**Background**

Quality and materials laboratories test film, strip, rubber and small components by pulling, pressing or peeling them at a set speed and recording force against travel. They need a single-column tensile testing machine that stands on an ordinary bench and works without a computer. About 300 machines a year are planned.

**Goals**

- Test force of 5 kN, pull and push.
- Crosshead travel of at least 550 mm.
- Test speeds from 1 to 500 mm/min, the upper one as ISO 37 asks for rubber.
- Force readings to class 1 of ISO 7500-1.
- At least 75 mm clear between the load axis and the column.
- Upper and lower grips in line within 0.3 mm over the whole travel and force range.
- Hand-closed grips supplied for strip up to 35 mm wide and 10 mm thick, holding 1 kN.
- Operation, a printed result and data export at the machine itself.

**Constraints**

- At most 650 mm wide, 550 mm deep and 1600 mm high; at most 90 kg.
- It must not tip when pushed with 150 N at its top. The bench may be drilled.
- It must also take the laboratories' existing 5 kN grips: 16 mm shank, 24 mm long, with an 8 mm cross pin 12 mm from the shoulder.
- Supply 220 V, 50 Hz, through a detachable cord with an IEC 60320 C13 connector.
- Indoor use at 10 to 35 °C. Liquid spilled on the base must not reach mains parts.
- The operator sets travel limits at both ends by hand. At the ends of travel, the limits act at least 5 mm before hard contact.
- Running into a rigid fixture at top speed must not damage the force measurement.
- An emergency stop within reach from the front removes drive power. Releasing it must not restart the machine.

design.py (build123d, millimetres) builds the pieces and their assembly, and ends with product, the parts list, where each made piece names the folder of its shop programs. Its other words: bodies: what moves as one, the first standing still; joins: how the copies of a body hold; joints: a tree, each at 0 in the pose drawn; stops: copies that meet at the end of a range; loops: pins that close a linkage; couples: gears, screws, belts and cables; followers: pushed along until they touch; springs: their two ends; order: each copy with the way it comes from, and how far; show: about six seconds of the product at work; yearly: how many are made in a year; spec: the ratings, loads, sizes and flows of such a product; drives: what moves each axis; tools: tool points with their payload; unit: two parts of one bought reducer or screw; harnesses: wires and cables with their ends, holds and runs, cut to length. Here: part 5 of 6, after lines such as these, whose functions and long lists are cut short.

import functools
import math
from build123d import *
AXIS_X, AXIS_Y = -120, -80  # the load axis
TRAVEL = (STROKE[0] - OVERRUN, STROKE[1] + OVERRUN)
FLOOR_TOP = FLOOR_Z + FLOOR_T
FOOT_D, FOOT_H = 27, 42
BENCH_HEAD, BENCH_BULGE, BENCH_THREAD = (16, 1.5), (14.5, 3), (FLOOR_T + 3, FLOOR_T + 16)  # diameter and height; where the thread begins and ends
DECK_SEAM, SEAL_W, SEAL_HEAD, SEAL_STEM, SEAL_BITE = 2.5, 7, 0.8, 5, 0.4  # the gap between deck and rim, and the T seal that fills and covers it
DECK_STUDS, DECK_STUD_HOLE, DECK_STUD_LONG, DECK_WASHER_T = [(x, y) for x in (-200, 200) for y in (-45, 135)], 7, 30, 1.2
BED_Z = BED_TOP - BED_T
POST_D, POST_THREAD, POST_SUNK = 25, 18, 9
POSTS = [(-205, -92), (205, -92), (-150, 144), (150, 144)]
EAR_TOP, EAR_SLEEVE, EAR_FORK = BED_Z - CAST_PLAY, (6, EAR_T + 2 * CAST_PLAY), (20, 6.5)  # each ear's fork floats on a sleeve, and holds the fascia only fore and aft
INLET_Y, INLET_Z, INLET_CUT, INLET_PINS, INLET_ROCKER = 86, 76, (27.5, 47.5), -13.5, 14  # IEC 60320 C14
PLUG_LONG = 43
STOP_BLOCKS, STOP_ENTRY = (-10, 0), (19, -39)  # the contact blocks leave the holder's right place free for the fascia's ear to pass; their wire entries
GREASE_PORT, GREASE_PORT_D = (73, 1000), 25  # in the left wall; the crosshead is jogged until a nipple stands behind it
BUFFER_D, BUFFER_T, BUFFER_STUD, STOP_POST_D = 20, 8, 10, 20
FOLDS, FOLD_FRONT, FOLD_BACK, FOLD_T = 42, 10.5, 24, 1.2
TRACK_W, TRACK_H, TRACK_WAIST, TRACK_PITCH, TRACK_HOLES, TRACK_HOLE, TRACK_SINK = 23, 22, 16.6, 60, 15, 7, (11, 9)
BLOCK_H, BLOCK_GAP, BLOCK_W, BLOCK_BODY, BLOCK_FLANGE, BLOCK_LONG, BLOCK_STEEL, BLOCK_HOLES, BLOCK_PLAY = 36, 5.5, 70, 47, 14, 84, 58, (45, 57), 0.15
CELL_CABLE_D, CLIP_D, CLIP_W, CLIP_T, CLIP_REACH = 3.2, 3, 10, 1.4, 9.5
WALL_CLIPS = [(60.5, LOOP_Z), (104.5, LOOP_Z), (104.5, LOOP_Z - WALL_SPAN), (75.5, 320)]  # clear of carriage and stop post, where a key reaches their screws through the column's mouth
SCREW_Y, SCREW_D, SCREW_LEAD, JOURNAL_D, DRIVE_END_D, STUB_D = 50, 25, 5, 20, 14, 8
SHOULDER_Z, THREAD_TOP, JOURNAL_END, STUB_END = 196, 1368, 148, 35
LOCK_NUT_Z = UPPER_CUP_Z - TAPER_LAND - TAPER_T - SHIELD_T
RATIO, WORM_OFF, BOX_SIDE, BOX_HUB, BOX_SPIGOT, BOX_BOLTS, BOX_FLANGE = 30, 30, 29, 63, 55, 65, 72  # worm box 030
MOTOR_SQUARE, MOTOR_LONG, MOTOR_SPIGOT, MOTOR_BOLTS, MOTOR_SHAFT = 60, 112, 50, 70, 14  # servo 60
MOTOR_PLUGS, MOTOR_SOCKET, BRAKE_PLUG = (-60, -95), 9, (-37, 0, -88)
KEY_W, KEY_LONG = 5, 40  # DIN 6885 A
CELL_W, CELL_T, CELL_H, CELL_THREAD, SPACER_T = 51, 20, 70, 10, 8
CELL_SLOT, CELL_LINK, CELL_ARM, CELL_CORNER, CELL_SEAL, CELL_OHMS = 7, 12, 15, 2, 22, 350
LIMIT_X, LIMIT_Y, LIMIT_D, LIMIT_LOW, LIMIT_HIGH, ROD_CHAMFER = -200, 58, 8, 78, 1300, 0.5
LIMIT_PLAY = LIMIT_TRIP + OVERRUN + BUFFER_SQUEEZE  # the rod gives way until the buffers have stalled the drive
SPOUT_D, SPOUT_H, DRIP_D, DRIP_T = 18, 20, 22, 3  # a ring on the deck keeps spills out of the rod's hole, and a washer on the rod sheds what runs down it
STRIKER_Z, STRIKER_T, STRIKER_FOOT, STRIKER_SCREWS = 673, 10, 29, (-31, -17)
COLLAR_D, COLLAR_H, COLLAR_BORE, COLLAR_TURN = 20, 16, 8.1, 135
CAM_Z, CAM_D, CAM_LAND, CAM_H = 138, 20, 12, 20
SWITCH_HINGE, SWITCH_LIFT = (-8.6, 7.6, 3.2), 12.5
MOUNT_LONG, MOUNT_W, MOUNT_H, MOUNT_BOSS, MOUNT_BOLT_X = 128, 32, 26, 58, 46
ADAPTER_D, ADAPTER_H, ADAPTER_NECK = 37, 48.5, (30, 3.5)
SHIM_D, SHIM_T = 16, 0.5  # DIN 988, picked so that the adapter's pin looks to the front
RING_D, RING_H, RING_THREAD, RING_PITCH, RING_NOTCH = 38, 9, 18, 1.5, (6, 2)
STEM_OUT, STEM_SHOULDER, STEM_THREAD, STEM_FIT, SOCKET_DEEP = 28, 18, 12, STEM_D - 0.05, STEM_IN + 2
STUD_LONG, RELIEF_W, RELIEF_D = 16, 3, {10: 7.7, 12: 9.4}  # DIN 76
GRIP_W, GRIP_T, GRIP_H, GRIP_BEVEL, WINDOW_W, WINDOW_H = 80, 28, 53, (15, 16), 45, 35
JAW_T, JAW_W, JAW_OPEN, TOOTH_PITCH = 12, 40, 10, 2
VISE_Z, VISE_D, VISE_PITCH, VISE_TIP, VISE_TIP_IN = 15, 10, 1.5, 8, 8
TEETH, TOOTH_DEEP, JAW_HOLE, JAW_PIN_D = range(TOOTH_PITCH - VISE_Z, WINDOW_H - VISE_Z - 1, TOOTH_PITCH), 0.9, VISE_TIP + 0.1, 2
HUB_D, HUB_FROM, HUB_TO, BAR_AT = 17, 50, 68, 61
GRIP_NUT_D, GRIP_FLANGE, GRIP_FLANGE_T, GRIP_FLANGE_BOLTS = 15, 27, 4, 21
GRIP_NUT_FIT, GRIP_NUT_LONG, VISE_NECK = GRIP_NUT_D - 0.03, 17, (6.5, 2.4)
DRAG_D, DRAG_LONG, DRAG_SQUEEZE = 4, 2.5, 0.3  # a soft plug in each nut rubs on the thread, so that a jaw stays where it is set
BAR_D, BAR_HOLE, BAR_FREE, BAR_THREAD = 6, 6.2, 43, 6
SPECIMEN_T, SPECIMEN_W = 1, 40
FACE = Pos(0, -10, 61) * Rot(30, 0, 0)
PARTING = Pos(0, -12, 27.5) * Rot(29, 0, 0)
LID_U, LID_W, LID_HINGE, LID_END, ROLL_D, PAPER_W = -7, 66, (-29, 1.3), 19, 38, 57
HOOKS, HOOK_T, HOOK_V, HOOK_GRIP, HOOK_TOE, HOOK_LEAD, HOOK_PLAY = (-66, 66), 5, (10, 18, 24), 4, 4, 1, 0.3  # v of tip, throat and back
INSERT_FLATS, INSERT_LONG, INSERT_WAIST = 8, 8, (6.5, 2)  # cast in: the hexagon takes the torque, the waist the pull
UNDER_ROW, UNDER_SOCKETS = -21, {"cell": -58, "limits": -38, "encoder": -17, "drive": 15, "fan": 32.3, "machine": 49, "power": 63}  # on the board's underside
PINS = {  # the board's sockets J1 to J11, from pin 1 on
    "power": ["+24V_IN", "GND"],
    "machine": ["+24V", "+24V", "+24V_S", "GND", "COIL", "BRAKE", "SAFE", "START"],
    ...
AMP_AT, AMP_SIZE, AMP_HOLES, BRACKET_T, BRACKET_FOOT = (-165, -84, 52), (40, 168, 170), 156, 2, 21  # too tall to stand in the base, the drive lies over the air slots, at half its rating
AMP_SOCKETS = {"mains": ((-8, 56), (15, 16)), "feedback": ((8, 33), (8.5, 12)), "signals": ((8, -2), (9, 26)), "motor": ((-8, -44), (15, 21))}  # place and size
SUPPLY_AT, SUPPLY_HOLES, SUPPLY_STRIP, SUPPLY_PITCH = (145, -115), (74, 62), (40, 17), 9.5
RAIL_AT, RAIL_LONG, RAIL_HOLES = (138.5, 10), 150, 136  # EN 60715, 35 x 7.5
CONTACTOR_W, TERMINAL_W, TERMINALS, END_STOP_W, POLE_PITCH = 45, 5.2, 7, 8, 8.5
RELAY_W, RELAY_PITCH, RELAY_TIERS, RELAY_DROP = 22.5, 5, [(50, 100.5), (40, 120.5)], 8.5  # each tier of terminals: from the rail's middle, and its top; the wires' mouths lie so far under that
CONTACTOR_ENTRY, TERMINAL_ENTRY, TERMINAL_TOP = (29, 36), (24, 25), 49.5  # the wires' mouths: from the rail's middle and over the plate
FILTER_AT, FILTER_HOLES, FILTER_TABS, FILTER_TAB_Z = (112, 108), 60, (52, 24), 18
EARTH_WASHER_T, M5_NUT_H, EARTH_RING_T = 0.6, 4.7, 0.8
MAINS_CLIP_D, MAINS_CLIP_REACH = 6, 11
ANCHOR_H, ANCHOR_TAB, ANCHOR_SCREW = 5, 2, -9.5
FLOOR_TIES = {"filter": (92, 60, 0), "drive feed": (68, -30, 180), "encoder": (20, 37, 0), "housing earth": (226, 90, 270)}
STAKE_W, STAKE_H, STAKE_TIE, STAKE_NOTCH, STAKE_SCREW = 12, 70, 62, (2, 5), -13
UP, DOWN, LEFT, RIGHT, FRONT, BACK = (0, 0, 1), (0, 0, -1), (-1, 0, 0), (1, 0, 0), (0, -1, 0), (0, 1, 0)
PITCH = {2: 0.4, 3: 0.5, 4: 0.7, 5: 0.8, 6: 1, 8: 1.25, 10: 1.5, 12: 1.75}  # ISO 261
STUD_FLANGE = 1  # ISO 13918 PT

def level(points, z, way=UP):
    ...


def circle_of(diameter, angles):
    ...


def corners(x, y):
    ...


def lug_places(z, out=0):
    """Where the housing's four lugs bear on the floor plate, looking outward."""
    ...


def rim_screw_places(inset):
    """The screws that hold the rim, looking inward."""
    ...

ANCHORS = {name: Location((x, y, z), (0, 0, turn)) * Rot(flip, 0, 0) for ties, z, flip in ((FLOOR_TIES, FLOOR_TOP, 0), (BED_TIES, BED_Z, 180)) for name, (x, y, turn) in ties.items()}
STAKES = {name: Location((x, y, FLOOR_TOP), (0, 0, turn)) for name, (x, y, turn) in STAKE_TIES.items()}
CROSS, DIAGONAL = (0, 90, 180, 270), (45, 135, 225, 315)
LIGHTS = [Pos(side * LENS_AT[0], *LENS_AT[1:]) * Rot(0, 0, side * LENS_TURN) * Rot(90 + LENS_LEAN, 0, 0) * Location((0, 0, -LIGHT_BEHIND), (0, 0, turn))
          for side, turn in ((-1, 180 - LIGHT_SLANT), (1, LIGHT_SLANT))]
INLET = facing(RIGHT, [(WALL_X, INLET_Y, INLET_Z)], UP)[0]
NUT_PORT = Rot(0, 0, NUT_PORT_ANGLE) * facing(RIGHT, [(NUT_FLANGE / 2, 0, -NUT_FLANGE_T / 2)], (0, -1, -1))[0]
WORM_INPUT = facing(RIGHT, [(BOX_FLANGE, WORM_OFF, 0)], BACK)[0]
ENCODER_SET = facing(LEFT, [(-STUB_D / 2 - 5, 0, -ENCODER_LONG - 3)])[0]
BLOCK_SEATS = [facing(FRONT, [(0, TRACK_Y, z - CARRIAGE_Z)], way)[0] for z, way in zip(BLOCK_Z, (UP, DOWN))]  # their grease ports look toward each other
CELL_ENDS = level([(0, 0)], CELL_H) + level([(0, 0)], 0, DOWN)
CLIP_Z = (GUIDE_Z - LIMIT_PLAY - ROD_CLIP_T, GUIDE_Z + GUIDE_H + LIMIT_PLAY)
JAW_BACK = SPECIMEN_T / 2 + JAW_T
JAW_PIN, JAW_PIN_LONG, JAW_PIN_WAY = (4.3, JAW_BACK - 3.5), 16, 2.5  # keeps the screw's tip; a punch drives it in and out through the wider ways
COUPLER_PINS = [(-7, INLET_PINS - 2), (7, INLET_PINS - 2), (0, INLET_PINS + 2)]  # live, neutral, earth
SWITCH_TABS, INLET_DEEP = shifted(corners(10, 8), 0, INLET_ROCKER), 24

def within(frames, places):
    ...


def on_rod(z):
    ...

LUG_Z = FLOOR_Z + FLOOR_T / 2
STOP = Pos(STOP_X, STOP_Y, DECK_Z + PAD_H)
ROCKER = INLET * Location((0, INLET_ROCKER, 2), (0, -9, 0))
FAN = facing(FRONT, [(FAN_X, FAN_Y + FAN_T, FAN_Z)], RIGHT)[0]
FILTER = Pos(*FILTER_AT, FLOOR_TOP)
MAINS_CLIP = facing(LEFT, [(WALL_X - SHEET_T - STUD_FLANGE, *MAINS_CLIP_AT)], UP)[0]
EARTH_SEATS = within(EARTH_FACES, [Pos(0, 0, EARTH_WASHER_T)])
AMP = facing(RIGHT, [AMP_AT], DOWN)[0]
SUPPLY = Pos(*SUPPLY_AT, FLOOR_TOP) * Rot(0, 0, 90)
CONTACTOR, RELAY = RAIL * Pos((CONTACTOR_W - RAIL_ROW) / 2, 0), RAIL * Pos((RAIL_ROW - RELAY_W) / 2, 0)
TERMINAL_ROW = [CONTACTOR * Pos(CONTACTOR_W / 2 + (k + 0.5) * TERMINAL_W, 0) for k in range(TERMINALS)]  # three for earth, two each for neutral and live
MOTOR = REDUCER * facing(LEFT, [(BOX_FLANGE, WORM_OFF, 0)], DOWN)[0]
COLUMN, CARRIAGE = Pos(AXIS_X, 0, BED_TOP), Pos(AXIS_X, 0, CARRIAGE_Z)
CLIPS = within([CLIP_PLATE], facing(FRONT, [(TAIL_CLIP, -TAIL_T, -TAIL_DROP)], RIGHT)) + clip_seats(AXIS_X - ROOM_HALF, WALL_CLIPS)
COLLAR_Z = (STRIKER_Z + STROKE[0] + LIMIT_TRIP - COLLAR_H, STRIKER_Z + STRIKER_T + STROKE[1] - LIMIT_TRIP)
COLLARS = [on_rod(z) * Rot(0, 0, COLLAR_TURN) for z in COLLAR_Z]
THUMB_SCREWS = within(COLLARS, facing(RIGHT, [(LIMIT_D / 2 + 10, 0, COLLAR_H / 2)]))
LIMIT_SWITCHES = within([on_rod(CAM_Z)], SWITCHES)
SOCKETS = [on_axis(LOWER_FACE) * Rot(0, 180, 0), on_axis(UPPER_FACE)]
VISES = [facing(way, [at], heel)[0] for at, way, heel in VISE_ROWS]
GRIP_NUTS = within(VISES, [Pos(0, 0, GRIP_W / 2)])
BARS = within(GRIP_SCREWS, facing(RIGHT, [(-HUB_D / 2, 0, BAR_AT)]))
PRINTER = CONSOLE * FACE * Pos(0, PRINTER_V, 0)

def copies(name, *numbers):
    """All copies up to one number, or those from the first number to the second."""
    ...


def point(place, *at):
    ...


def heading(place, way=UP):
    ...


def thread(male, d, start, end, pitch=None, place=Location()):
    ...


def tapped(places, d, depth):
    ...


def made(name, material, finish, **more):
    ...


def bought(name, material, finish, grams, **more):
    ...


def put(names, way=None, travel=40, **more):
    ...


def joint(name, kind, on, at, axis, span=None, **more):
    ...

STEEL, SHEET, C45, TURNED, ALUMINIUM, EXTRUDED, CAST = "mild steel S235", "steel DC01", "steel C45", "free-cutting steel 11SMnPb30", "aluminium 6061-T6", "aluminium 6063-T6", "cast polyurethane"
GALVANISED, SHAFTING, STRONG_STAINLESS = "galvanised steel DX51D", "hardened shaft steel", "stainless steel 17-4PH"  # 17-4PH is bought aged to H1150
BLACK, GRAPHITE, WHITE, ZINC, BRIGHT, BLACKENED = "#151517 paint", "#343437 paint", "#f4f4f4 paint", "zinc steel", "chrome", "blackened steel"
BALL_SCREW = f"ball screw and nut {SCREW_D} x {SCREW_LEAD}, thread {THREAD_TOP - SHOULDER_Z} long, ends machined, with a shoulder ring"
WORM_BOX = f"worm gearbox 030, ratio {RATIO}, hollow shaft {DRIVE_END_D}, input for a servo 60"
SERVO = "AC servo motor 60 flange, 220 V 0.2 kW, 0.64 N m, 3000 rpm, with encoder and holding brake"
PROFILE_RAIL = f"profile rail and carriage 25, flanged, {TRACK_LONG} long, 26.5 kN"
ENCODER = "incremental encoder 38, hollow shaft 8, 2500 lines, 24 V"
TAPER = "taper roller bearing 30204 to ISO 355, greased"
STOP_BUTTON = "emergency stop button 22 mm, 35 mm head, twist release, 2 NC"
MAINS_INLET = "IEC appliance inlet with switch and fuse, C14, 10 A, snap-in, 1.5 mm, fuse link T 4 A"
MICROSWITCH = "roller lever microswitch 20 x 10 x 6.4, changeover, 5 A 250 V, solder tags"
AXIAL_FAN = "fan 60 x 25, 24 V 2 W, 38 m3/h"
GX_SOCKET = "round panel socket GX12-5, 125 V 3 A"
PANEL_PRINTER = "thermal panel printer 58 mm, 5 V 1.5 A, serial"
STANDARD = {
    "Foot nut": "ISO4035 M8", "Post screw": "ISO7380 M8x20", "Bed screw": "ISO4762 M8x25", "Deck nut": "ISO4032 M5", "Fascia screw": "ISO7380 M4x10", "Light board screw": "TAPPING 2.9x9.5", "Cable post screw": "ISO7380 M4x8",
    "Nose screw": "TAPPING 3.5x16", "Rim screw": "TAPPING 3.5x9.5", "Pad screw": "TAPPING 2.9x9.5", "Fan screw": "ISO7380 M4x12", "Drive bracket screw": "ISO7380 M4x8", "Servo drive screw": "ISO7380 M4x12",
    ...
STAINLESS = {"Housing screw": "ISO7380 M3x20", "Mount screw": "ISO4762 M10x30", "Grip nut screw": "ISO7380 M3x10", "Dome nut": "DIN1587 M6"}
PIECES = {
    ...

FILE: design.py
    **made("Fascia", CAST, BLACK), **made("Lens", "acrylic", "#2ee6d0 plastic"), **made("Housing", SHEET, WHITE), **made("Housing lug", SHEET, WHITE), **made("Rim", CAST, WHITE),
    **made("Stop pad", CAST, "#f2d21c plastic"), **made("Drive bracket", GALVANISED, ZINC),
    **made("Column", EXTRUDED, "aluminium"), **made("Stop post", TURNED, ZINC), **made("Hatch cover", GALVANISED, ZINC), **made("Top plate", ALUMINIUM, "aluminium"),
    **made("Column cap", CAST, GRAPHITE), **made("Bellows plate", STEEL, BLACKENED), **made("Mouth dam", ALUMINIUM, "aluminium"),
    **made("Bearing housing", C45, BLACKENED), **made("Pillar", TURNED, ZINC), **made("Reducer seat", ALUMINIUM, "aluminium"), **made("Encoder bracket", ALUMINIUM, "aluminium"),
    **made("Carriage", ALUMINIUM, "aluminium"), **made("Arm", C45, GRAPHITE), **made("Cell spacer", C45, BLACKENED), **made("Cell guard", EXTRUDED, "#d2202c paint"), **made("Socket bracket", "structural steel S355", BLACK),
    **made("Striker", ALUMINIUM, GRAPHITE), **made("Limit rod", SHAFTING, "ground steel"), **made("Limit stop", TURNED, BLACKENED), **made("Rod guide", ALUMINIUM, GRAPHITE),
    **made("Limit cam", TURNED, ZINC), **made("Rod spout", TURNED, ZINC), **made("Upper limit spring", "spring steel", "steel"), **made("Lower limit spring", "spring steel", "steel"), **made("Switch frame", ALUMINIUM, "aluminium"),
    **made("Lower mount", C45, "chrome", threads=[thread(False, CELL_THREAD, 0, MOUNT_H)]),
    **made("Adapter", C45, BLACKENED, threads=[thread(True, CELL_THREAD, ADAPTER_H + RELIEF_W, ADAPTER_H + STUD_LONG)]),
    **made("Grip stem", C45, BRIGHT, threads=[thread(True, STEM_THREAD, -STEM_OUT - STUD_LONG, -STEM_SHOULDER - RELIEF_W), thread(True, RING_THREAD, -STEM_SHOULDER, -1, RING_PITCH)]),
    **made("Lock ring", C45, BLACKENED, threads=[thread(False, RING_THREAD, -RING_H, 0, RING_PITCH)]),
    **made("Grip body", C45, BRIGHT, threads=[thread(False, STEM_THREAD, WINDOW_H, GRIP_H)]),
    **made("Grip nut", "phosphor bronze", BRIGHT, threads=[thread(False, VISE_D, -GRIP_NUT_LONG, GRIP_FLANGE_T)]),
    **made("Grip screw", STRONG_STAINLESS, "stainless steel", threads=[thread(True, VISE_D, JAW_BACK + 0.5, HUB_FROM - RELIEF_W)]),
    **made("Jaw", "stainless steel 420", "stainless steel"), **made("Handle bar", STRONG_STAINLESS, "stainless steel"),
    **made("Console stand", CAST, WHITE), **made("Console shell", CAST, BLACK), **made("Control board", "FR4", "green plastic"),
    **made("Clip plate", GALVANISED, ZINC), **made("Light board", "FR4", "white plastic"), **made("Fan bracket", GALVANISED, ZINC), **made("Cable post", GALVANISED, ZINC),
    **made("Stand gasket", "foam", "black rubber"),  # closed-cell EPDM with an adhesive back

    **{name: {"bought": size} for name, size in STANDARD.items()},
    **{name: {"bought": size, "finish": "stainless steel"} for name, size in STAINLESS.items()},
    "Cell washer": bought("lock washer DIN 7980 10", "spring steel", BLACKENED, 2),
    "Foot": bought("levelling foot, steel, M8 x 31, base 27, 100 kg", "zinc steel", ZINC, 40, threads=[thread(True, 8, 11, FOOT_H)]),
    "Emergency stop body": bought(STOP_BUTTON, "zinc alloy", "chrome", 20, threads=[thread(True, 22, -13, -0.5, 1.5)]),
    "Emergency stop head": bought(STOP_BUTTON, "pa6", "#e02a24 plastic", 10),
    "Emergency stop nut": bought(STOP_BUTTON, "pa6", "grey plastic", 4, threads=[thread(False, 22, 0, 6, 1.5)]),
    "Emergency stop contacts": bought(STOP_BUTTON, "pa6", "grey plastic", 28),
    "Mains inlet": bought(MAINS_INLET, "pa6", "black plastic", 27),
    "Mains rocker": bought(MAINS_INLET, "pc", "red plastic", 1.5),
    "Mains plug": bought("mains cord's moulded C13 connector, 10 A 250 V", "PVC", "#1d3fb0 plastic", 25),
    "Fan frame": bought(AXIAL_FAN, "pbt, glass-filled", "black plastic", 37.7),
    "Fan rotor": bought(AXIAL_FAN, "pbt, glass-filled, on a steel ring magnet", "dark grey plastic", 26),
    "Servo drive": bought("servo drive 0.4 kW, 230 V single phase", "aluminium and PC", "dark grey plastic", 1000),
    "Power supply": bought("enclosed power supply 24 V 50 W, 2.2 A, 99 x 82 x 30", "aluminium", "aluminium", 230, threads=tapped(level(corners(*SUPPLY_HOLES), 0, DOWN), 3, 3)),
    "Mains filter": bought("mains filter 250 V 6 A, tabs 6.3", "tinned steel", ZINC, 110),
    "Mounting rail": bought(f"DIN rail EN 60715 35 x 7.5, {RAIL_LONG} long", "zinc steel", ZINC, 45),
    "Contactor": bought("contactor 3-pole 9 A, coil 24 V DC with suppressor, mirror contact 1 NC", "PA6-GF30 V0", "light grey plastic", 130),
    "Safety relay": bought("safety relay 24 V 2 W, two channels, monitored reset, 2 NO 6 A, push-in terminals", "PA6-GF30 V0", "yellow plastic", 190),
    "Terminal": bought("rail terminal 2.5 mm2 24 A", "PA6-GF30 V0", "light grey plastic", 7.3),
    "Earth terminal": bought("rail earth terminal 2.5 mm2, bonded to its rail", "PA6-GF30 V0", "#9cc42a plastic", 10),
    "Terminal bridge": bought("plug-in bridge 2-pole, pitch 5.2, 24 A", "copper", "red plastic", 1.3),
    "Tie anchor": bought("screw-on cable tie mount 19 x 9.5 x 5, M4", "pa6", "white plastic", 0.6),
    "Cable clip": bought(f"nylon P-clip {CLIP_D} mm, band {CLIP_W} x {CLIP_T}, M4, black", "pa6", "black plastic", 0.5, flexible=True),
    "Earth washer": bought("serrated lock washer DIN 6798 A 5.3", "spring steel", ZINC, 0.2),
    "Housing earth stud": bought("weld stud M5 x 16, ISO 13918 PT, steel 4.8, copper plated", "steel", "copper", 2.5, threads=[thread(True, 5, STUD_FLANGE, 16)]),
    "Deck stud": bought("weld stud M5 x 30, ISO 13918 PT, steel 4.8, copper plated", "steel", "copper", 4.6, threads=[thread(True, 5, STUD_FLANGE, DECK_STUD_LONG)]),
    "Deck washer": bought("large washer DIN 9021 5.3 x 15 x 1.2", "steel", ZINC, 1.5),
    "Fascia washer": bought("large washer ISO 7093 M4, 12 x 1", "zinc steel", ZINC, 0.8),
    "Cover washer": bought("large washer ISO 7093 M3.5, 11 x 0.8", "zinc steel", ZINC, 0.5),
    "Ear sleeve": bought("round spacer M4 x {1}, bore 4.3, outside {0}, steel".format(*EAR_SLEEVE), "zinc steel", ZINC, 0.8),
    "Mains clip": bought(f"nylon P-clip {MAINS_CLIP_D} mm, band {CLIP_W} x {CLIP_T}, M4, black", "pa6", "black plastic", 0.7, flexible=True),
    "Mains clip stud": bought("weld stud M4 x 10, ISO 13918 PT, steel 4.8, copper plated", "steel", "copper", 1.1, threads=[thread(True, 4, STUD_FLANGE, 10)]),
    "Bench nut": bought("blind rivet nut M8, flat head, knurled, closed end, sheet 5.5-8, steel", "zinc steel", ZINC, 13, set=True, threads=[thread(False, 8, *BENCH_THREAD)]),
    "Deck seal": bought(f"T-profile gap seal, head {SEAL_W}, ribbed stem for gaps of 1.3 to 3.7, cut from the roll", "rubber EPDM", "black rubber", 21),
    "Rail end stop": bought("clip-on end stop for a 35 mm rail", "pa6", "grey plastic", 6),
    "Lower bellows": bought(f"flat neoprene bellows 118 x 14, {FOLDS} folds, 100 to 1020 long", "rubber", "black rubber", 130, flexible=True),
    "Upper bellows": bought(f"flat neoprene bellows 118 x 14, {FOLDS} folds, 100 to 1020 long", "rubber", "black rubber", 130, flexible=True),
    "Ball screw": bought(BALL_SCREW, "hardened steel", "ground steel", 4400, threads=[thread(True, JOURNAL_D, JOURNAL_END - SHOULDER_Z, LOCK_NUT_Z + 2 - SHOULDER_Z, 1)]),
    "Ball nut": bought(BALL_SCREW, "hardened steel", "ground steel", 368, threads=tapped([NUT_PORT], 6, 7)),
    "Taper bearing outer ring": bought(TAPER, "bearing steel 100Cr6", "ground steel", 40),
    "Taper bearing inner ring": bought(TAPER, "bearing steel 100Cr6", "ground steel", 80),
    "Bearing shield": bought("Nilos ring 30204 AV, sheet steel seal for a taper roller bearing", "zinc steel", ZINC, 3.5),
    "Lock nut": bought("precision lock nut M20 x 1, 32 x 10, radial screws", "steel", BLACKENED, 36, threads=[thread(False, JOURNAL_D, 0, 10, 1)]),
    "Circlip": bought("shaft circlip DIN 471 20 x 1.2", "spring steel", BLACKENED, 1.3, flexible=True),
    "Key": bought(f"parallel key DIN6885 A {KEY_W} x {KEY_W} x {KEY_LONG}", C45, "steel", 7.6),
    "Reducer case": bought(WORM_BOX, "aluminium", "#8d99a6 paint", 720, threads=tapped(level(circle_of(BOX_BOLTS, CROSS), BOX_SIDE) + level(circle_of(BOX_BOLTS, CROSS), -BOX_SIDE, DOWN), 6, 12)
                           + tapped(within([WORM_INPUT], level(circle_of(MOTOR_BOLTS, DIAGONAL), 0)), 5, 12)),
    "Reducer output": bought(WORM_BOX, "steel and bronze", "steel", 150),
    "Reducer worm": bought(WORM_BOX, "hardened steel", "steel", 144),
    "Motor case": bought(SERVO, "aluminium", "black paint", 1150),
    "Motor shaft": bought(SERVO, "steel", "steel", 150),
    "Encoder case": bought(ENCODER, "aluminium", "black paint", 80),
    "Encoder shaft": bought(ENCODER, "stainless steel", "stainless steel", 11, threads=tapped([ENCODER_SET], 3, 5)),
    "Guide rail": bought(PROFILE_RAIL, "bearing steel", "ground steel", 2890),
    "Guide block": bought(PROFILE_RAIL, "bearing steel", "ground steel", 590, threads=tapped(level(corners(*BLOCK_HOLES), BLOCK_H), 8, BLOCK_FLANGE)),
    "Buffer": bought(f"stop buffer {BUFFER_D} x {BUFFER_T}, 92 Shore A, with a steel stud M6 x {BUFFER_STUD}", "polyurethane rubber", "#c98a2b plastic", 7, threads=[thread(True, 6, -BUFFER_STUD, 0)]),
    "Port plug": bought(f"ribbed push-in plug for a bore of {GREASE_PORT_D}", "LDPE", "light grey plastic", 1.3, flexible=True),
    "Grease nipple": bought("grease nipple M6, DIN 71412 A, straight", "steel", ZINC, 3.1, threads=[thread(True, 6, -5.5, 0)]),
    "Load cell": bought(f"S-type load cell 5 kN, M10, {CELL_OHMS} ohm, 2 mV/V, compensated from -10 to 40 C, IP67, safe overload 150%, with its lead", "alloy steel, nickel plated", "nickel", 440,
                        threads=tapped(CELL_ENDS, CELL_THREAD, CELL_ARM)),
    "Cell socket": bought(GX_SOCKET, "zinc alloy, nickel plated", "nickel", 6.2, threads=[thread(True, 12, 0, 9.5, 1)]),
    "Cell socket nut": bought(GX_SOCKET, "brass, nickel plated", "nickel", 1, threads=[thread(False, 12, 0, 2, 1)]),
    "Cell plug": bought("round cable plug GX12-5, 125 V 3 A", "zinc alloy, nickel plated", "nickel", 12.6, threads=[thread(False, 12, 3.5, 8.5, 1)]),
    "Thumb screw": bought("knurled thumb screw M4 x 10, with collar, head 16 x 9.5", "steel", BLACKENED, 8.5, threads=[thread(True, 4, -10, 0)]),
    "Drip ring": bought(f"rubber washer {LIMIT_D} x {DRIP_D} x {DRIP_T}, tight on its rod", "rubber EPDM", "black rubber", 1.2, flexible=True),
    "Slot nut": bought("slot nut M4 for a slot 5", "steel", ZINC, 3, threads=[thread(False, 4, -3, 0)]),
    "Limit switch": bought(MICROSWITCH, "pbt", "black plastic", 2),
    "Limit switch lever": bought(MICROSWITCH, "stainless steel", "stainless steel", 0.3),
    "Cross pin": bought("detent pin 8 x 37 with a flat head, stainless, 30 kN double shear", "stainless steel 304", "stainless steel", 24),
    "Jaw pin": bought(f"slotted spring pin ISO 8752 {JAW_PIN_D} x {JAW_PIN_LONG}, heavy duty, 2.82 kN", "spring steel", BLACKENED, 0.24, flexible=True),
    "Adapter shim": bought(f"shim ring {CELL_THREAD} x {SHIM_D} x {SHIM_T}, steel, DIN 988", "steel", "steel", 0.5),
    "Drag plug": bought(f"polyurethane cord {DRAG_D}, 90 Shore A, cut {DRAG_LONG} long", "polyurethane rubber", "#c98a2b plastic", 0.04),
    "Bar plunger": bought("smooth spring ball plunger 3 x 4, 3.5 N", "stainless steel", "stainless steel", 0.15),
    "Specimen": bought("elastic test strip 40 x 1", "silicone", "#eef0fa plastic", 8),
    "Stand insert": bought(f"hexagonal brass mould-in insert M5 x {INSERT_LONG}, {INSERT_FLATS} across flats, with a waist", "brass", "brass", 2, threads=[thread(False, 5, -INSERT_LONG, 0)]),
    "Touch screen": bought("7 inch serial touch screen, 800 x 480, 5 V 0.5 A", "glass and FR4", "#c3c6dc plastic", 240),
    "Printer": bought(PANEL_PRINTER, "ABS", "white plastic", 150),
    "Printer lid": bought(PANEL_PRINTER, "ABS", "white plastic", 12),
    "Paper roll": bought(f"thermal paper roll {PAPER_W} x {ROLL_D}", "card", "white plastic", 50, prop=True),
    "USB socket": bought("snap-in USB-A panel socket with dust cap and lead", "ABS", "black plastic", 12),
    "Lamp": bought("LED 3 mm with leads, 2 V 10 mA", "epoxy", "light grey plastic", 0.2),
}

VISE_NAMES = ["lower left", "lower right", "upper left", "upper right"]
VISE_ON = ["frame", "frame", "crosshead", "crosshead"]
ENDS = ["lower", "upper"]
JAW_SPAN = (-SPECIMEN_T / 2, JAW_OPEN)  # from the grip's middle; when the other is backed off, a jaw can go 5 past it
JAW_TURNS = [360 * travel / VISE_PITCH for travel in JAW_SPAN]

BODIES = {
    "frame": ["Floor plate-1"],
    "crosshead": ["Carriage-1", *copies("Guide block", 2), *copies("Guide block screw", 8), *copies("Grease nipple", 3),
                  "Clip plate-1", *copies("Clip plate screw", 2), "Cable clip-1", "Clip washer-1", "Carriage clip screw-1",
                  "Ball nut-1", *copies("Ball nut screw", 6), "Arm-1", *copies("Arm screw", 4), *copies("Arm dowel", 2),
                  *copies("Bellows plate", 2, 3), *copies("Bellows screw", 3, 6), "Striker-1", *copies("Striker screw", 2),
                  "Load cell-1", "Cell spacer-1", "Cell washer-1", "Cell screw-1", "Cell guard-1", *copies("Guard screw", 2), "Socket bracket-1", *copies("Socket bracket screw", 2), "Cell socket-1", "Cell socket nut-1", "Cell plug-1",
                  "Adapter-2", "Adapter shim-2", "Cross pin-2", "Grip stem-2", "Lock ring-2", "Stem nut-2", "Grip body-2", *copies("Grip nut", 3, 4), *copies("Drag plug", 3, 4), *copies("Grip nut screw", 9, 16)],
    "ball screw": ["Ball screw-1", *copies("Taper bearing inner ring", 2), *copies("Bearing shield", 2), "Lock nut-1", "Top bearing inner ring-1", "Circlip-1", "Key-1", "Reducer output-1", "Encoder shaft-1", "Encoder set screw-1"],
    "motor": ["Motor shaft-1", "Reducer worm-1"],
    **{f"{name} screw": [f"Grip screw-{k}", f"Bar plunger-{k}"] for k, name in enumerate(VISE_NAMES, 1)},
    **{f"{name} jaw": [f"Jaw-{k}", f"Jaw pin-{k}"] for k, name in enumerate(VISE_NAMES, 1)},
    **{f"{name} bar": [f"Handle bar-{k}", *copies("Dome nut", 2 * k - 1, 2 * k)] for k, name in enumerate(VISE_NAMES, 1)},
    "limit rod": ["Limit rod-1", "Limit cam-1", "Cam set screw-1", "Limit stop-3", "Stop set screw-1", *copies("Rod clip", 2), "Drip ring-1"],
    **{f"{end} stop": [f"Limit stop-{k}"] for k, end in enumerate(ENDS, 1)},
    **{f"{end} thumb screw": [f"Thumb screw-{k}"] for k, end in enumerate(ENDS, 1)},
    "upper switch": ["Limit switch lever-1"], "lower switch": ["Limit switch lever-2"],
    "emergency stop": ["Emergency stop head-1"], "mains switch": ["Mains rocker-1"], "printer lid": ["Printer lid-1"], "fan": ["Fan rotor-1"],
}

# A fixed collar below and a clip above keep the two stops where they still trip the switches before the carriage meets its buffers.
COLLAR_SPANS = [(0, STRIKER_Z - COLLAR_H - COLLAR_Z[0]), (STRIKER_Z + STRIKER_T - COLLAR_Z[1], CLIP_Z[0] - COLLAR_H - COLLAR_Z[1])]
JOINTS = [
    joint("crosshead", "slide", "frame", point(CARRIAGE * BLOCK_SEATS[0], 0, 0, TRACK_H / 2), UP, TRAVEL),  # on the lower buffers the grips are still 26 apart
    joint("ball screw", "hinge", "frame", (AXIS_X, SCREW_Y, SHOULDER_Z), UP),
    joint("motor", "hinge", "frame", point(MOTOR), RIGHT),
    *[joint(f"{name} screw", "screw", on, point(nut), heading(nut), JAW_TURNS, pitch=VISE_PITCH, holds_by=[f"Drag plug-{k}", f"Grip screw-{k}"])
      for k, (name, on, nut) in enumerate(zip(VISE_NAMES, VISE_ON, GRIP_NUTS), 1)],
    *[joint(f"{name} jaw", "slide", on, point(vise), heading(vise), JAW_SPAN) for name, on, vise in zip(VISE_NAMES, VISE_ON, VISES)],
    *[joint(f"{name} bar", "slide", f"{name} screw", point(bar), heading(bar), (HUB_D - BAR_FREE, 0), holds_by=[f"Bar plunger-{k}", f"Handle bar-{k}"])
      for k, (name, bar) in enumerate(zip(VISE_NAMES, BARS), 1)],
    joint("limit rod", "slide", "frame", point(on_rod(CAM_Z)), UP, (-LIMIT_PLAY, LIMIT_PLAY)),
    *[joint(f"{end} stop", "slide", "limit rod", point(collar), UP, span, holds_by=[f"Thumb screw-{k}", "Limit rod-1"], after={f"{end} thumb screw": 360})
      for k, (end, collar, span) in enumerate(zip(ENDS, COLLARS, COLLAR_SPANS), 1)],
    *[joint(f"{end} thumb screw", "screw", f"{end} stop", point(screw), heading(screw), (0, 9 * 360), pitch=PITCH[4], comes_out=True) for end, screw in zip(ENDS, THUMB_SCREWS)],
    *[joint(f"{end} switch", "hinge", "frame", point(switch, *SWITCH_HINGE), heading(switch, DOWN), (0, 14.5)) for end, switch in zip(ENDS[::-1], LIMIT_SWITCHES)],
    joint("emergency stop", "slide", "frame", point(STOP), DOWN, (0, 5)),  # it latches when down, and a twist lets it go
    joint("mains switch", "hinge", "frame", point(ROCKER), heading(ROCKER, BACK), (0, 18)),
    joint("printer lid", "hinge", "frame", point(PRINTER, LID_U, *LID_HINGE), RIGHT, (0, 80), holds_by="hand"),  # held only while it is open; shut, the printer's own latch has it
    joint("fan", "hinge", "frame", point(FAN), heading(FAN)),
]


def grip_steps(k):
    steps = [put(f"Grip body-{k}")]
    for j in (2 * k - 1, 2 * k):
        out, heel, bar = heading(VISES[j - 1]), heading(VISES[j - 1], RIGHT), BARS[j - 1]
        steps += [{"group": f"nut {j}", "steps": [put(f"Grip nut-{j}"), put(f"Drag plug-{j}", heel)]},
                  put(f"@nut {j}", out), put(copies("Grip nut screw", 4 * j - 3, 4 * j), out), put(f"Jaw-{j}", FRONT, 50), put(f"Grip screw-{j}", out, 60), put(f"Jaw pin-{j}", heading(VISES[j - 1], LEFT)),
                  put(f"Handle bar-{j}", heading(bar)), put(f"Bar plunger-{j}", out, 10), put(f"Dome nut-{2 * j - 1}", heading(bar, DOWN), 15), put(f"Dome nut-{2 * j}", heading(bar), 15)]
    stem = {"group": f"stem {k}", "steps": [put(f"Grip stem-{k}"), put(f"Stem nut-{k}", heading(SOCKETS[k - 1], DOWN))]}
    return steps + [stem, put(f"@stem {k}", heel), put(f"Lock ring-{k}", heel, 50)]


TERMINAL_NAMES = copies("Earth terminal", 3) + copies("Terminal", TERMINALS - 3)
FACE_OUT, FACE_IN = heading(FACE), heading(FACE, DOWN)
# Set screws, dome nuts, the adapters' studs, and the screws of drive and crosshead go in with thread locker.
# The mount screws go in with thread sealant. Silicone beds mouth dam, rod spout and stop pad; it fills the deck's gap round the column once that stands, round the lower mount once that is in line, and between the deck's nose and the rim once the housing is on.
# The stem nuts are tightened last, with both grips pinned and shut on one flat bar.
# The housing's earth lead and the inlet's leads are connected and tied while it stands behind the base; as it slides on, its clip draws their sleeved loop forward, away from the fan.
# The cell's cable crosses the lower block's way in, so it is drawn through the crosshead once the blocks are bolted; a hook in the grease port turns the draw wire down behind the carriage.
# Its clips are closed round it through the column's mouth, above and below the carriage.
# The cables from the base have 70 or more to spare: the control board is plugged and unplugged in the hand, above the open stand.
ORDER = [
    put("Floor plate-1"), put(copies("Bench nut", 4), DOWN),
    *[step for k in range(1, 5) for step in ({"group": f"foot {k}", "steps": [put(f"Foot-{k}"), put(f"Foot nut-{k}", UP)]}, put(f"@foot {k}", DOWN))],
    put(copies("Post", 4), UP), put(copies("Post screw", 4), DOWN), put("Hatch cover-1", DOWN), put(copies("Hatch screw", 4), DOWN),
    put(copies("Earth stud", 4), DOWN), put(copies("Earth washer", 4), UP), put(copies("Earth nut", 4), UP),
    put(copies("Tie anchor", len(FLOOR_TIES)), UP), put(copies("Anchor screw", len(FLOOR_TIES)), UP), put(copies("Cable post", len(STAKES)), UP), put(copies("Cable post screw", len(STAKES)), UP, 80),
    {"group": "amplifier", "steps": [put("Drive bracket-1"), put("Servo drive-1", RIGHT), put(copies("Servo drive screw", 2), RIGHT, 190), put(copies("Servo drive nut", 2), LEFT)]},
    put("@amplifier", UP), put(copies("Drive bracket screw", 2), UP, 60),
    put("Power supply-1", UP), put(copies("Power supply screw", 4), DOWN),
    put("Mains filter-1", UP), put(copies("Filter screw", 2), UP),
    {"group": "rail", "steps": [put("Mounting rail-1"), put("Rail end stop-1", LEFT), put("Contactor-1", RIGHT, RAIL_LONG), *[put(name, RIGHT, RAIL_LONG) for name in TERMINAL_NAMES],
                                put("Safety relay-1", RIGHT, RAIL_LONG), put("Rail end stop-2", RIGHT), put(copies("Terminal bridge", 2), UP)]},
    put("@rail", UP), put(copies("Rail screw", 2), UP),

    {"group": "bearing housing", "steps": [put("Bearing housing-1"), put(["Taper bearing outer ring-1", "Taper bearing inner ring-1"], UP), put(["Taper bearing outer ring-2", "Taper bearing inner ring-2"], DOWN)]},
    {"group": "geared motor", "steps": [
        put(["Reducer case-1", "Reducer output-1", "Reducer worm-1"]), put("Reducer seat-1", UP), put(copies("Reducer screw", 4), UP),
        put(["Motor case-1", "Motor shaft-1"], RIGHT), put(copies("Motor screw", 4), RIGHT, 130), put("Encoder bracket-1", DOWN), put(copies("Encoder bracket screw", 2), DOWN)]},
    {"group": "limit switches", "steps": [put("Switch frame-1"), *[put([f"Limit switch-{k}", f"Limit switch lever-{k}"], LEFT) for k in (1, 2)], put(copies("Limit switch screw", 4), LEFT)]},
    {"group": "fan", "steps": [put("Fan bracket-1"), put(["Fan frame-1", "Fan rotor-1"], BACK), put(copies("Fan nut", 2), LEFT), put(copies("Fan nut", 3, 4), RIGHT), put(copies("Fan screw", 4), FRONT)]},
    {"group": "bed", "steps": [
        put("Bed-1"), *[put(copies(name, len(FLOOR_TIES) + 1, len(ANCHORS)), DOWN) for name in ("Tie anchor", "Anchor screw")], put(copies("Column dowel", 2), UP),
        put("@bearing housing", DOWN), put(copies("Bearing housing screw", 4), DOWN), put(copies("Stop post", 2), UP), put(copies("Stop post screw", 2), DOWN), put(copies("Buffer", 2), UP),
        put("Bearing shield-1", UP), put(["Ball screw-1", "Ball nut-1"], UP, 180), put("Bearing shield-2", DOWN, 140), put("Lock nut-1", DOWN, 140), put("Key-1", RIGHT),
        put(copies("Pillar", 4), DOWN), put("@geared motor", DOWN, 130), put(copies("Pillar screw", 4), DOWN, 80),
        put(["Encoder case-1", "Encoder shaft-1"], DOWN), put(copies("Encoder screw", 2), DOWN), put("Encoder set screw-1", LEFT),
        put("@limit switches", DOWN), put(copies("Switch frame screw", 2), UP),
        put("@fan", DOWN), put(copies("Fan bracket screw", 2), DOWN, 90), *[put(name, DOWN) for name in ("Bed earth stud-1", "Earth washer-6", "Earth nut-6")]]},
    put("@bed", UP, 160), put(copies("Bed screw", 4), UP),
    {"group": "deck", "steps": [put("Deck-1"), put(copies("Deck stud", 4), DOWN), put("Rod spout-1", UP)]}, put("@deck", UP, 1250),
    *[put(copies(name, k, k + 1), path=[[0, 0, -15], [side * 80, 0, 0]]) for k, side in ((1, -1), (3, 1)) for name in ("Deck washer", "Deck nut")],
    put("Mouth dam-1", UP), put("Bellows plate-1", UP), put(copies("Bellows screw", 2), UP), put("Grease nipple-3", heading(NUT_PORT)),

    {"group": "socket", "steps": [put("Socket bracket-1"), put("Cell socket-1", LEFT), put("Cell socket nut-1", RIGHT)]},
    {"group": "crosshead", "steps": [
        put("Carriage-1"), put(copies("Grease nipple", 2), LEFT),
        put(copies("Arm dowel", 2), FRONT), put("Arm-1", FRONT), put(copies("Arm screw", 4), BACK, 70),
        put("Bellows plate-2", FRONT), put(copies("Bellows screw", 3, 4), DOWN), put("Bellows plate-3", UP), put(copies("Bellows screw", 5, 6), UP),
        put("Clip plate-1", LEFT), put(copies("Clip plate screw", 2), LEFT)]},
    put("@crosshead", UP, 860), put(copies("Ball nut screw", 6), DOWN),
    {"group": "column", "steps": [
        put("Column-1"), put("Port plug-1", LEFT),
        put(["Guide rail-1", *copies("Guide block", 2)], FRONT, 120), put(copies("Guide rail screw", 7, TRACK_HOLES), FRONT),
        put(copies("Guide rail screw", 6), FRONT, aside={name: [0, 0, 5 * TRACK_PITCH] for name in copies("Guide block", 2)})]},
    put("@column", UP, 1200), put(copies("Column screw", 4), DOWN, 41), put(copies("Guide block screw", 8), FRONT, 70), put(copies("Slot nut", 2), UP, 110),
    put("@socket", DOWN), put(copies("Socket bracket screw", 2), DOWN), *[put(f"{name}-1", FRONT, 120) for name in ("Cable clip", "Clip washer", "Carriage clip screw")],
    put(f"Cable clip-{len(CLIPS)}", path=[[4, -6, 0], [10, 0, 0], [0, -120, 0]]),
    *[put(names, path=[[20, 0, 0], [0, -120, 0]]) for names in (copies("Cable clip", 2, len(WALL_CLIPS)), copies("Clip washer", 2, len(CLIPS)), copies("Clip screw", len(WALL_CLIPS)))],
    put("Lower bellows-1", FRONT), put("Upper bellows-1", UP, 700),
    {"group": "top plate", "steps": [put("Top plate-1"), put(copies("Buffer", 3, 4), DOWN), put("Bellows plate-4", DOWN), put(copies("Bellows screw", 7, 8), DOWN)]},
    put("@top plate", UP), put(copies("Column screw", 5, 8), UP),
    put(["Top bearing inner ring-1", "Top bearing outer ring-1"], UP), put("Circlip-1", UP),
    put("Rod guide-1", LEFT), put(copies("Rod guide screw", 2), LEFT), put("Striker-1", LEFT), put(copies("Striker screw", 2), LEFT),
    put("Lower limit spring-1", LEFT), put("Limit cam-1", LEFT), put("Upper limit spring-1", LEFT), put(copies("Limit stop", 2), LEFT), put("Limit stop-3", LEFT), put("Drip ring-1", LEFT),
    put("Limit rod-1", UP, 1300), put(["Cam set screw-1", "Stop set screw-1"], LEFT), put(copies("Rod clip", 2), LEFT), put(copies("Thumb screw", 2), heading(THUMB_SCREWS[0])),
    put("Column cap-1", UP), put(copies("Column cap screw", 2), BACK),

    {"group": "console face", "steps": [
        put("Console shell-1"), put("Touch screen-1", FACE_IN), put(copies("Screen screw", 4), FACE_IN), put(copies("Lamp", 2), FACE_IN), put("USB socket-1", FACE_OUT),
        put("Printer-1", FACE_OUT, 60), put("Paper roll-1", FACE_OUT, 60), put("Printer lid-1", FACE_OUT)]},
    {"group": "stand", "steps": [put(copies("Stand insert", 4)), put("Console stand-1", in_place="poured"), put("Stand gasket-1", DOWN)]},
    put("@stand", UP), put(copies("Stand screw", 2), path=[[0, 0, -40], [0, -120, 0]]), put(copies("Stand screw", 3, 4), DOWN),
    put("Control board-1", UP, 140), put(copies("Board screw", 6), UP, 140),
    put("@console face", path=[heading(PARTING, (0, HOOK_V[1] - HOOK_V[0], 0)), heading(PARTING, (0, 0, 40))]), put(copies("Shell screw", 2), heading(PARTING, DOWN), 60),

    {"group": "stop button", "steps": [put("Stop pad-1"), put(["Emergency stop body-1", "Emergency stop head-1"], UP), put("Emergency stop nut-1", DOWN)]},
    put("@stop button", UP), put(copies("Pad screw", 2), DOWN), put(copies("Earth washer", 8, 10), UP), put(copies("Earth nut", 8, 10), UP), put("Earth washer-12", DOWN), put("Earth nut-12", DOWN),

    {"group": "fascia", "steps": [put("Fascia-1"), put(copies("Lens", 2), FRONT),
                                  *[put(names, heading(light, DOWN), 20) for k, light in enumerate(LIGHTS, 1) for names in (f"Light board-{k}", copies("Light board screw", 2 * k - 1, 2 * k))]]},
    put("@fascia", FRONT, 170), put("Cover washer-9", DOWN), put("Nose screw-1", DOWN), put(copies("Fascia washer", 2), UP), put(copies("Fascia screw", 2), UP),
    *[put(name, path=[[0, 0, -20], [side * 20, 0, 0], [0, 30, 0], [side * 60, 0, 0]]) for k, side in ((1, -1), (2, 1)) for name in (f"Ear sleeve-{k}", f"Fascia washer-{k + 2}", f"Ear screw-{k}")],
    put("Emergency stop contacts-1", path=[[0, 0, -33], [-35, 0, 0], [0, 125, 0], [120, 0, 0]]),
    {"group": "inlet", "steps": [put(["Mains inlet-1", "Mains rocker-1"])]},
    {"group": "housing", "steps": [
        put("Housing-1"), put(copies("Housing lug", 4), DOWN), *[put(name, LEFT) for name in ("Mains clip stud-1", "Housing earth stud-1", "Earth washer-5", "Earth nut-5", "Earth washer-11", "Earth nut-11")],
        put("Rim-1", UP, 180), *[put(f"{name}-{k}", heading(place)) for k, place in enumerate(rim_screw_places(0), 1) for name in ("Cover washer", "Rim screw")],
        put("@inlet", RIGHT, 60), put("Mains clip-1", LEFT), put("Mains clip nut-1", LEFT)]},
    put("Earth washer-7", UP), put("Earth nut-7", UP), put("@housing", path=[[0, 0, 9], [0, 320, 0]]), *[put(name, heading(place)) for name, place in zip(copies("Housing screw", 4), lug_places(LUG_Z))],
    put("Deck seal-1", UP, 10), put("Mains plug-1", RIGHT),

    {"group": "load cell", "steps": [put("Cell spacer-1"), put("Cell guard-1", DOWN), put(copies("Guard screw", 2), BACK), put("Load cell-1", DOWN, 80), put("Adapter shim-2", DOWN), put("Adapter-2", DOWN)]},
    put("@load cell", DOWN), put("Cell washer-1", UP), put("Cell screw-1", UP, 60), put("Cell plug-1", RIGHT),
    put("Lower mount-1", UP), put(copies("Mount screw", 2), UP), put("Adapter shim-1", UP), put("Adapter-1", UP),
    {"group": "lower grip", "steps": grip_steps(1)}, put("@lower grip", UP, 30), put("Cross pin-1", FRONT, 60),
    {"group": "upper grip", "steps": grip_steps(2)}, put("@upper grip", DOWN, 30), put("Cross pin-2", FRONT, 60),
    put("Specimen-1", FRONT, 50),
]


def wire_end(on, by, place, out, *pins, **more):
    """An end at one point of a unit, or with its wires at several; points and way are the unit's own."""
    middle = [sum(values) / len(pins) for values in zip(*pins)]
    apart = {"pins": {str(k): point(place, *pin) for k, pin in enumerate(pins, 1)}} if len(pins) > 1 else {}
    return {"on": on, "by": by, "at": point(place, *middle), "out": heading(place, out), **apart, **more}


def at_board(socket):
    return {"board": "Control board-1", "ref": f"J{list(PINS).index(socket) + 1}", "out": DOWN if socket in UNDER_SOCKETS else UP}


def at_light(k, socket):
    return {"board": f"Light board-{k}", "ref": socket, "out": heading(LIGHTS[k - 1], DOWN)}


def at_drive(socket, by):
    return wire_end("Servo drive-1", by, AMP, UP, (*AMP_SOCKETS[socket][0], AMP_SIZE[2]), row=BACK)


def at_inlet(*tabs):
    return wire_end("Mains inlet-1", "spade 4.8", INLET, DOWN, *[(*tab, -INLET_DEEP - 4) for tab in tabs])


def at_filter(side, *tabs):
    return wire_end("Mains filter-1", "spade 6.3", FILTER, side, *[(side[0] * (FILTER_TABS[0] / 2 + 4), k * FILTER_TABS[1] / 2, FILTER_TAB_Z) for k in tabs])


def at_terminal(k, side):
    return wire_end(TERMINAL_NAMES[k], "ferrule", TERMINAL_ROW[k], side, (0, side[1] * TERMINAL_ENTRY[0], TERMINAL_ENTRY[1]))


def at_contactor(side, *poles):
    """Pole 0 is the coil, pole 4 the mirror contact."""
    return wire_end("Contactor-1", "ferrule", CONTACTOR, side, *[((pole - 2) * POLE_PITCH, side[1] * CONTACTOR_ENTRY[0], CONTACTOR_ENTRY[1]) for pole in poles])


def at_relay(side, tier, *poles):
    y, z = RELAY_TIERS[tier]
    return wire_end("Safety relay-1", "ferrule", RELAY, side, *[((pole - 1.5) * RELAY_PITCH, side[1] * y, z - RELAY_DROP) for pole in poles])


def at_supply(*names):
    return wire_end("Power supply-1", "fork M3", SUPPLY, RIGHT, *[(SUPPLY_STRIP[0], ("L N PE - +".split().index(name) - 2) * SUPPLY_PITCH, SUPPLY_STRIP[1]) for name in names], row=UP)


def at_stop(side):
    return wire_end("Emergency stop contacts-1", "ferrule", STOP, side, *[(x, side[1] * STOP_ENTRY[0], STOP_ENTRY[1]) for x in STOP_BLOCKS])


def at_stud(k, out):
    return wire_end(f"Earth nut-{k}", "ring M5", EARTH_SEATS[k - 1], out, (0, 0, M5_NUT_H), row=heading(EARTH_SEATS[k - 1]))


def ties(bundle, *names):
    return {name: {"tie": f"Tie anchor-{list(ANCHORS).index(name) + 1}", "at": point(ANCHORS[name], 0, 0, ANCHOR_H + bundle / 2), "along": heading(ANCHORS[name], RIGHT)} for name in names}


def post_tie(bundle, name, along=UP):
    return {name: {"tie": f"Cable post-{list(STAKES).index(name) + 1}", "at": point(STAKES[name], bundle / 2, 0, STAKE_TIE), "along": heading(STAKES[name], along)}}


def frame_tie(bundle, k, z):
    """A tie round one of the four posts under the bed, with the cable on its right."""
    return {"post": {"tie": f"Post-{k}", "at": point(Pos(*POSTS[k - 1]), (POST_D + bundle) / 2, 0, z), "along": UP}}


def cores(socket, colours, amps):
    """A cable's cores and screen, pin for pin from one of the board's sockets."""
    pins = [(net, str(k)) for k, net in enumerate(PINS[socket], 1) if net]
    return [[net, pin, pin, colour, amps] for (net, pin), colour in zip(pins, colours)]


def link(name, after, start, end, way, *wires):
    """Single wires from one unit straight to the next; a wire is its net, its size and colour, and its amps."""
    return {"name": name, "after": after, "ends": {"a": start, "b": end}, "runs": [["a", *way, "b"]], "wires": [[net, f"a.{k}", f"b.{k}", size, amps] for k, (net, size, amps) in enumerate(wires, 1)]}


# Supplies: 220 V 1.4 A from the fused inlet through its two-pole switch and the filter to the terminals; 24 V 2.2 A from the power supply; 5 V 3 A from the control board.
# Earth: the inlet has a stud of its own in the floor plate; three more lead on to the housing, to the bed with the deck and column that are bolted to it, and through the earth terminals to filter, supply and drive.
# The 0 V is bonded to an earth terminal at the supply. The cell's screen carries no current: it is open at the cell, and meets the earthed 0 V at the board alone.
# Servo drive, 220 V 1.1 A: from the terminals through the contactor. Both limit switches, and the board's overload trip in series with them, open its overtravel inputs directly; the controller only listens to them.
# Safety relay, 24 V 0.1 A: it watches both contacts of the emergency stop. One output feeds the contactor's coil and the brake, the other (SAFE) the drive's enable and overtravel inputs.
# It stays off when the button is let go, until a START pulse, given on the screen, reaches it through the contactor's mirror contact.
# Motor, 200 W: power and feedback cables from the drive. Its brake, 24 V 0.3 A: through the relay and the contactor's first pole. Fan, 24 V 0.1 A, and the fascia's lights, 0.03 A: from the board.
# Control board, 24 V 1.2 A: step, direction and enable to the drive; inputs from load cell, encoder, both limit switches and the relay; 5 V and data to screen, printer and USB socket.
LIVE, NEUTRAL, EARTH, CONTROL = "1 mm2 brown", "1 mm2 blue", "1.5 mm2 green-yellow", "0.5 mm2 dark blue 600 V"
BRIDGE = cores("cell", ("red", "black", "screen", "green", "white"), 0.02)
COLOURS = ["white", "brown", "green", "yellow", "grey", "pink", "blue", "red", "black", "violet"]  # DIN 47100
HARNESSES = [
    {"name": "Mains cord", "after": "Mains plug-1",
     "ends": {"plug": {"on": "Mains inlet-1", "drawn": "Mains plug-1", "by": "C13", "at": point(INLET, 0, INLET_PINS, PLUG_LONG), "out": RIGHT},
              "wall": {"by": "open", "at": point(INLET, -4, INLET_PINS, PLUG_LONG + 24.5), "out": [-1, 0, 0.33]}},
     "runs": [["plug", 25, "wall"]],
     "cables": [{"kind": "3x0.75 blue mains cord", "d": 6.5, "colour": "blue", "from": "plug", "to": "wall", "amps": 1.4}]},
    link("Inlet live link", "Mains inlet-1", at_inlet(COUPLER_PINS[0]), at_inlet(SWITCH_TABS[0]), [50, [194, 89, 66]], ("L_IN", LIVE, 1.4)),
    link("Inlet neutral link", "Mains inlet-1", at_inlet(COUPLER_PINS[1]), at_inlet(SWITCH_TABS[2]), [50, [194, 89, 86]], ("N_IN", NEUTRAL, 1.4)),
    {"name": "Inlet leads", "after": "Mains clip-1",  # all spades are insulated and lock on their tabs; the earth wire is the last to come taut
     "ends": {"switch": at_inlet(SWITCH_TABS[1], SWITCH_TABS[3]), "earth tab": at_inlet(COUPLER_PINS[2]), "filter": at_filter(RIGHT, -1, 1), "stud": at_stud(1, FRONT)},
     "holds": {"fork": {"at": [197, 74, 110], "along": [0.4, 0, 1]}, "wall": {"by": "Mains clip-1", "at": point(MAINS_CLIP, 0, 0, MAINS_CLIP_D / 2 + CLIP_T), "along": FRONT}, **frame_tie(6.2, 4, 85)},
     "runs": [["switch", 42, "fork"], ["earth tab", 62, [186, 94, 90], "fork"],
              {"via": ["fork", 73, [222, 72, 127], "wall", 275, [238, 12, 130], [214, 16, 152], [208, 90, 156], [180, 136, 145], "post"], "cover": "sleeve"},
              ["post", 75, [176, 126, 56], "filter"], ["post", 85, [178, 138, 62], [188, 124, 44], "stud"]],
     "wires": [["L_SWITCHED", "switch.1", "filter.1", LIVE, 1.4], ["N_SWITCHED", "switch.2", "filter.2", NEUTRAL, 1.4], ["PE", "earth tab.1", "stud.1", EARTH, 0]]},
    {"name": "Filter to terminals", "after": "Rail screw-1",
     "ends": {"load side": at_filter(LEFT, -1, 1), "N": at_terminal(4, BACK), "L": at_terminal(6, BACK)}, "holds": ties(4.4, "filter"),
     "runs": [["load side", 105, [48, 100, 44], [55, 66, 37], "filter"], ["filter", 85, [145, 58, 44], "N"], ["filter", 100, [155, 63, 44], "L"]],
     "wires": [["L", "load side.1", "L.1", LIVE, 1.4], ["N", "load side.2", "N.1", NEUTRAL, 1.4]]},
    link("Filter earth", "Rail screw-1", at_filter(RIGHT, 0), at_terminal(1, BACK), [95, [165, 100, 58], [150, 70, 62]], ("PE", EARTH, 0)),
    link("Rail earth", "Rail screw-1", at_stud(2, LEFT), at_terminal(2, BACK), [72, [158, 74, 48], [146, 58, 56]], ("PE", EARTH, 0)),
    {**link("Housing earth", "Rail screw-1", at_stud(3, FRONT), at_stud(5, RIGHT), [56, "housing earth", 200, [228, 20, 42], [234, -15, 85], [242, -40, 110]], ("PE", EARTH, 0)), "holds": ties(3, "housing earth")},
    {**link("Bed earth", "Bed screw-1", at_stud(4, LEFT), at_stud(6, LEFT), [80, "post", 80], ("PE", EARTH, 0)), "holds": frame_tie(3.2, 3, (FLOOR_TOP + BED_Z) / 2)},
    link("Contactor neutral", "Rail screw-1", at_terminal(3, BACK), at_contactor(BACK, 3), [55, [134, 54, 68]], ("N", NEUTRAL, 1.1)),
    link("Contactor live", "Rail screw-1", at_terminal(5, BACK), at_contactor(BACK, 2), [85, [155, 52, 68], [126, 60, 74]], ("L", LIVE, 1.1)),
    *[link(f"Supply {name}", "Rail screw-1", at_terminal(k, FRONT), at_supply(net), [47], (net, size, amps))
      for name, k, net, size, amps in (("earth", 2, "PE", EARTH, 0), ("neutral", 4, "N", NEUTRAL, 0.3), ("live", 6, "L", LIVE, 0.3))],
    {"name": "Drive mains", "after": "Rail screw-1",
     "ends": {"poles": at_contactor(FRONT, 2, 3), "earth": at_terminal(1, FRONT), "drive": at_drive("mains", "pluggable 5.08 3")}, "holds": ties(5.6, "drive feed"),
     "runs": [["poles", 76, [108, -42, 52], [90, -34, 38], "drive feed"], ["earth", 90, [128, -36, 42], "drive feed"], ["drive feed", 65, "drive"]],
     "wires": [["L_DRIVE", "poles.1", "drive.1", LIVE, 1.1], ["N_DRIVE", "poles.2", "drive.2", NEUTRAL, 1.1], ["PE", "earth.1", "drive.3", EARTH, 0]]},
    {"name": "Motor power", "after": "Bed screw-1",
     "ends": {"drive": at_drive("motor", "pluggable 5.08 4"), "motor": wire_end("Motor case-1", "M12 power 4", MOTOR, BACK, (0, MOTOR_SQUARE / 2 + MOTOR_SOCKET, MOTOR_PLUGS[0]))},
     "holds": post_tie(6, "motor post", (0, -1, 0.45)), "runs": [["drive", 100, "motor post", 80, "motor"]],
     "cables": [{"kind": "4x0.5 screened cable", "d": 6, "from": "drive", "to": "motor",
                 "cores": [[net, str(k), str(k), colour, 1.6] for k, (net, colour) in enumerate((("U", "brown"), ("V", "black"), ("W", "grey"), ("PE", "green-yellow")), 1)]}]},
    {"name": "Motor feedback", "after": "Bed screw-1",
     "ends": {"drive": at_drive("feedback", "RJ45"), "motor": wire_end("Motor case-1", "M8 6", MOTOR, BACK, (0, MOTOR_SQUARE / 2 + MOTOR_SOCKET, MOTOR_PLUGS[1]))},
     "runs": [["drive", 125, [58, -45, 72], [51, -20, 103], "motor"]],
     "cables": [{"kind": "6x0.14 screened cable", "d": 5, "from": "drive", "to": "motor", "amps": 0.2}]},

    # All that ends on the rail's units or on the supply is clamped there before the bed goes on.
    {"name": "Board supply", "after": "Rail screw-1",
     "ends": {"supply": at_supply("+", "-"), "board": at_board("power"), "earth": at_terminal(0, FRONT)}, "holds": ties(4, "power"),
     "runs": [{"via": ["supply", 150, [134, -48, 70], [148, -52, 145], "power", 135, [156, 0, 150], [158, 14, 126], [154, 32, 150], "board"], "cover": "twisted"}, ["supply", 50, "earth"]],
     "wires": [["+24V_IN", "supply.1", "board.1", "0.75 mm2 red", 1.2], ["GND", "supply.2", "board.2", "0.75 mm2 black", 1.2], ["GND>PE", "supply.2", "earth.1", "0.75 mm2 green-yellow", 0]]},
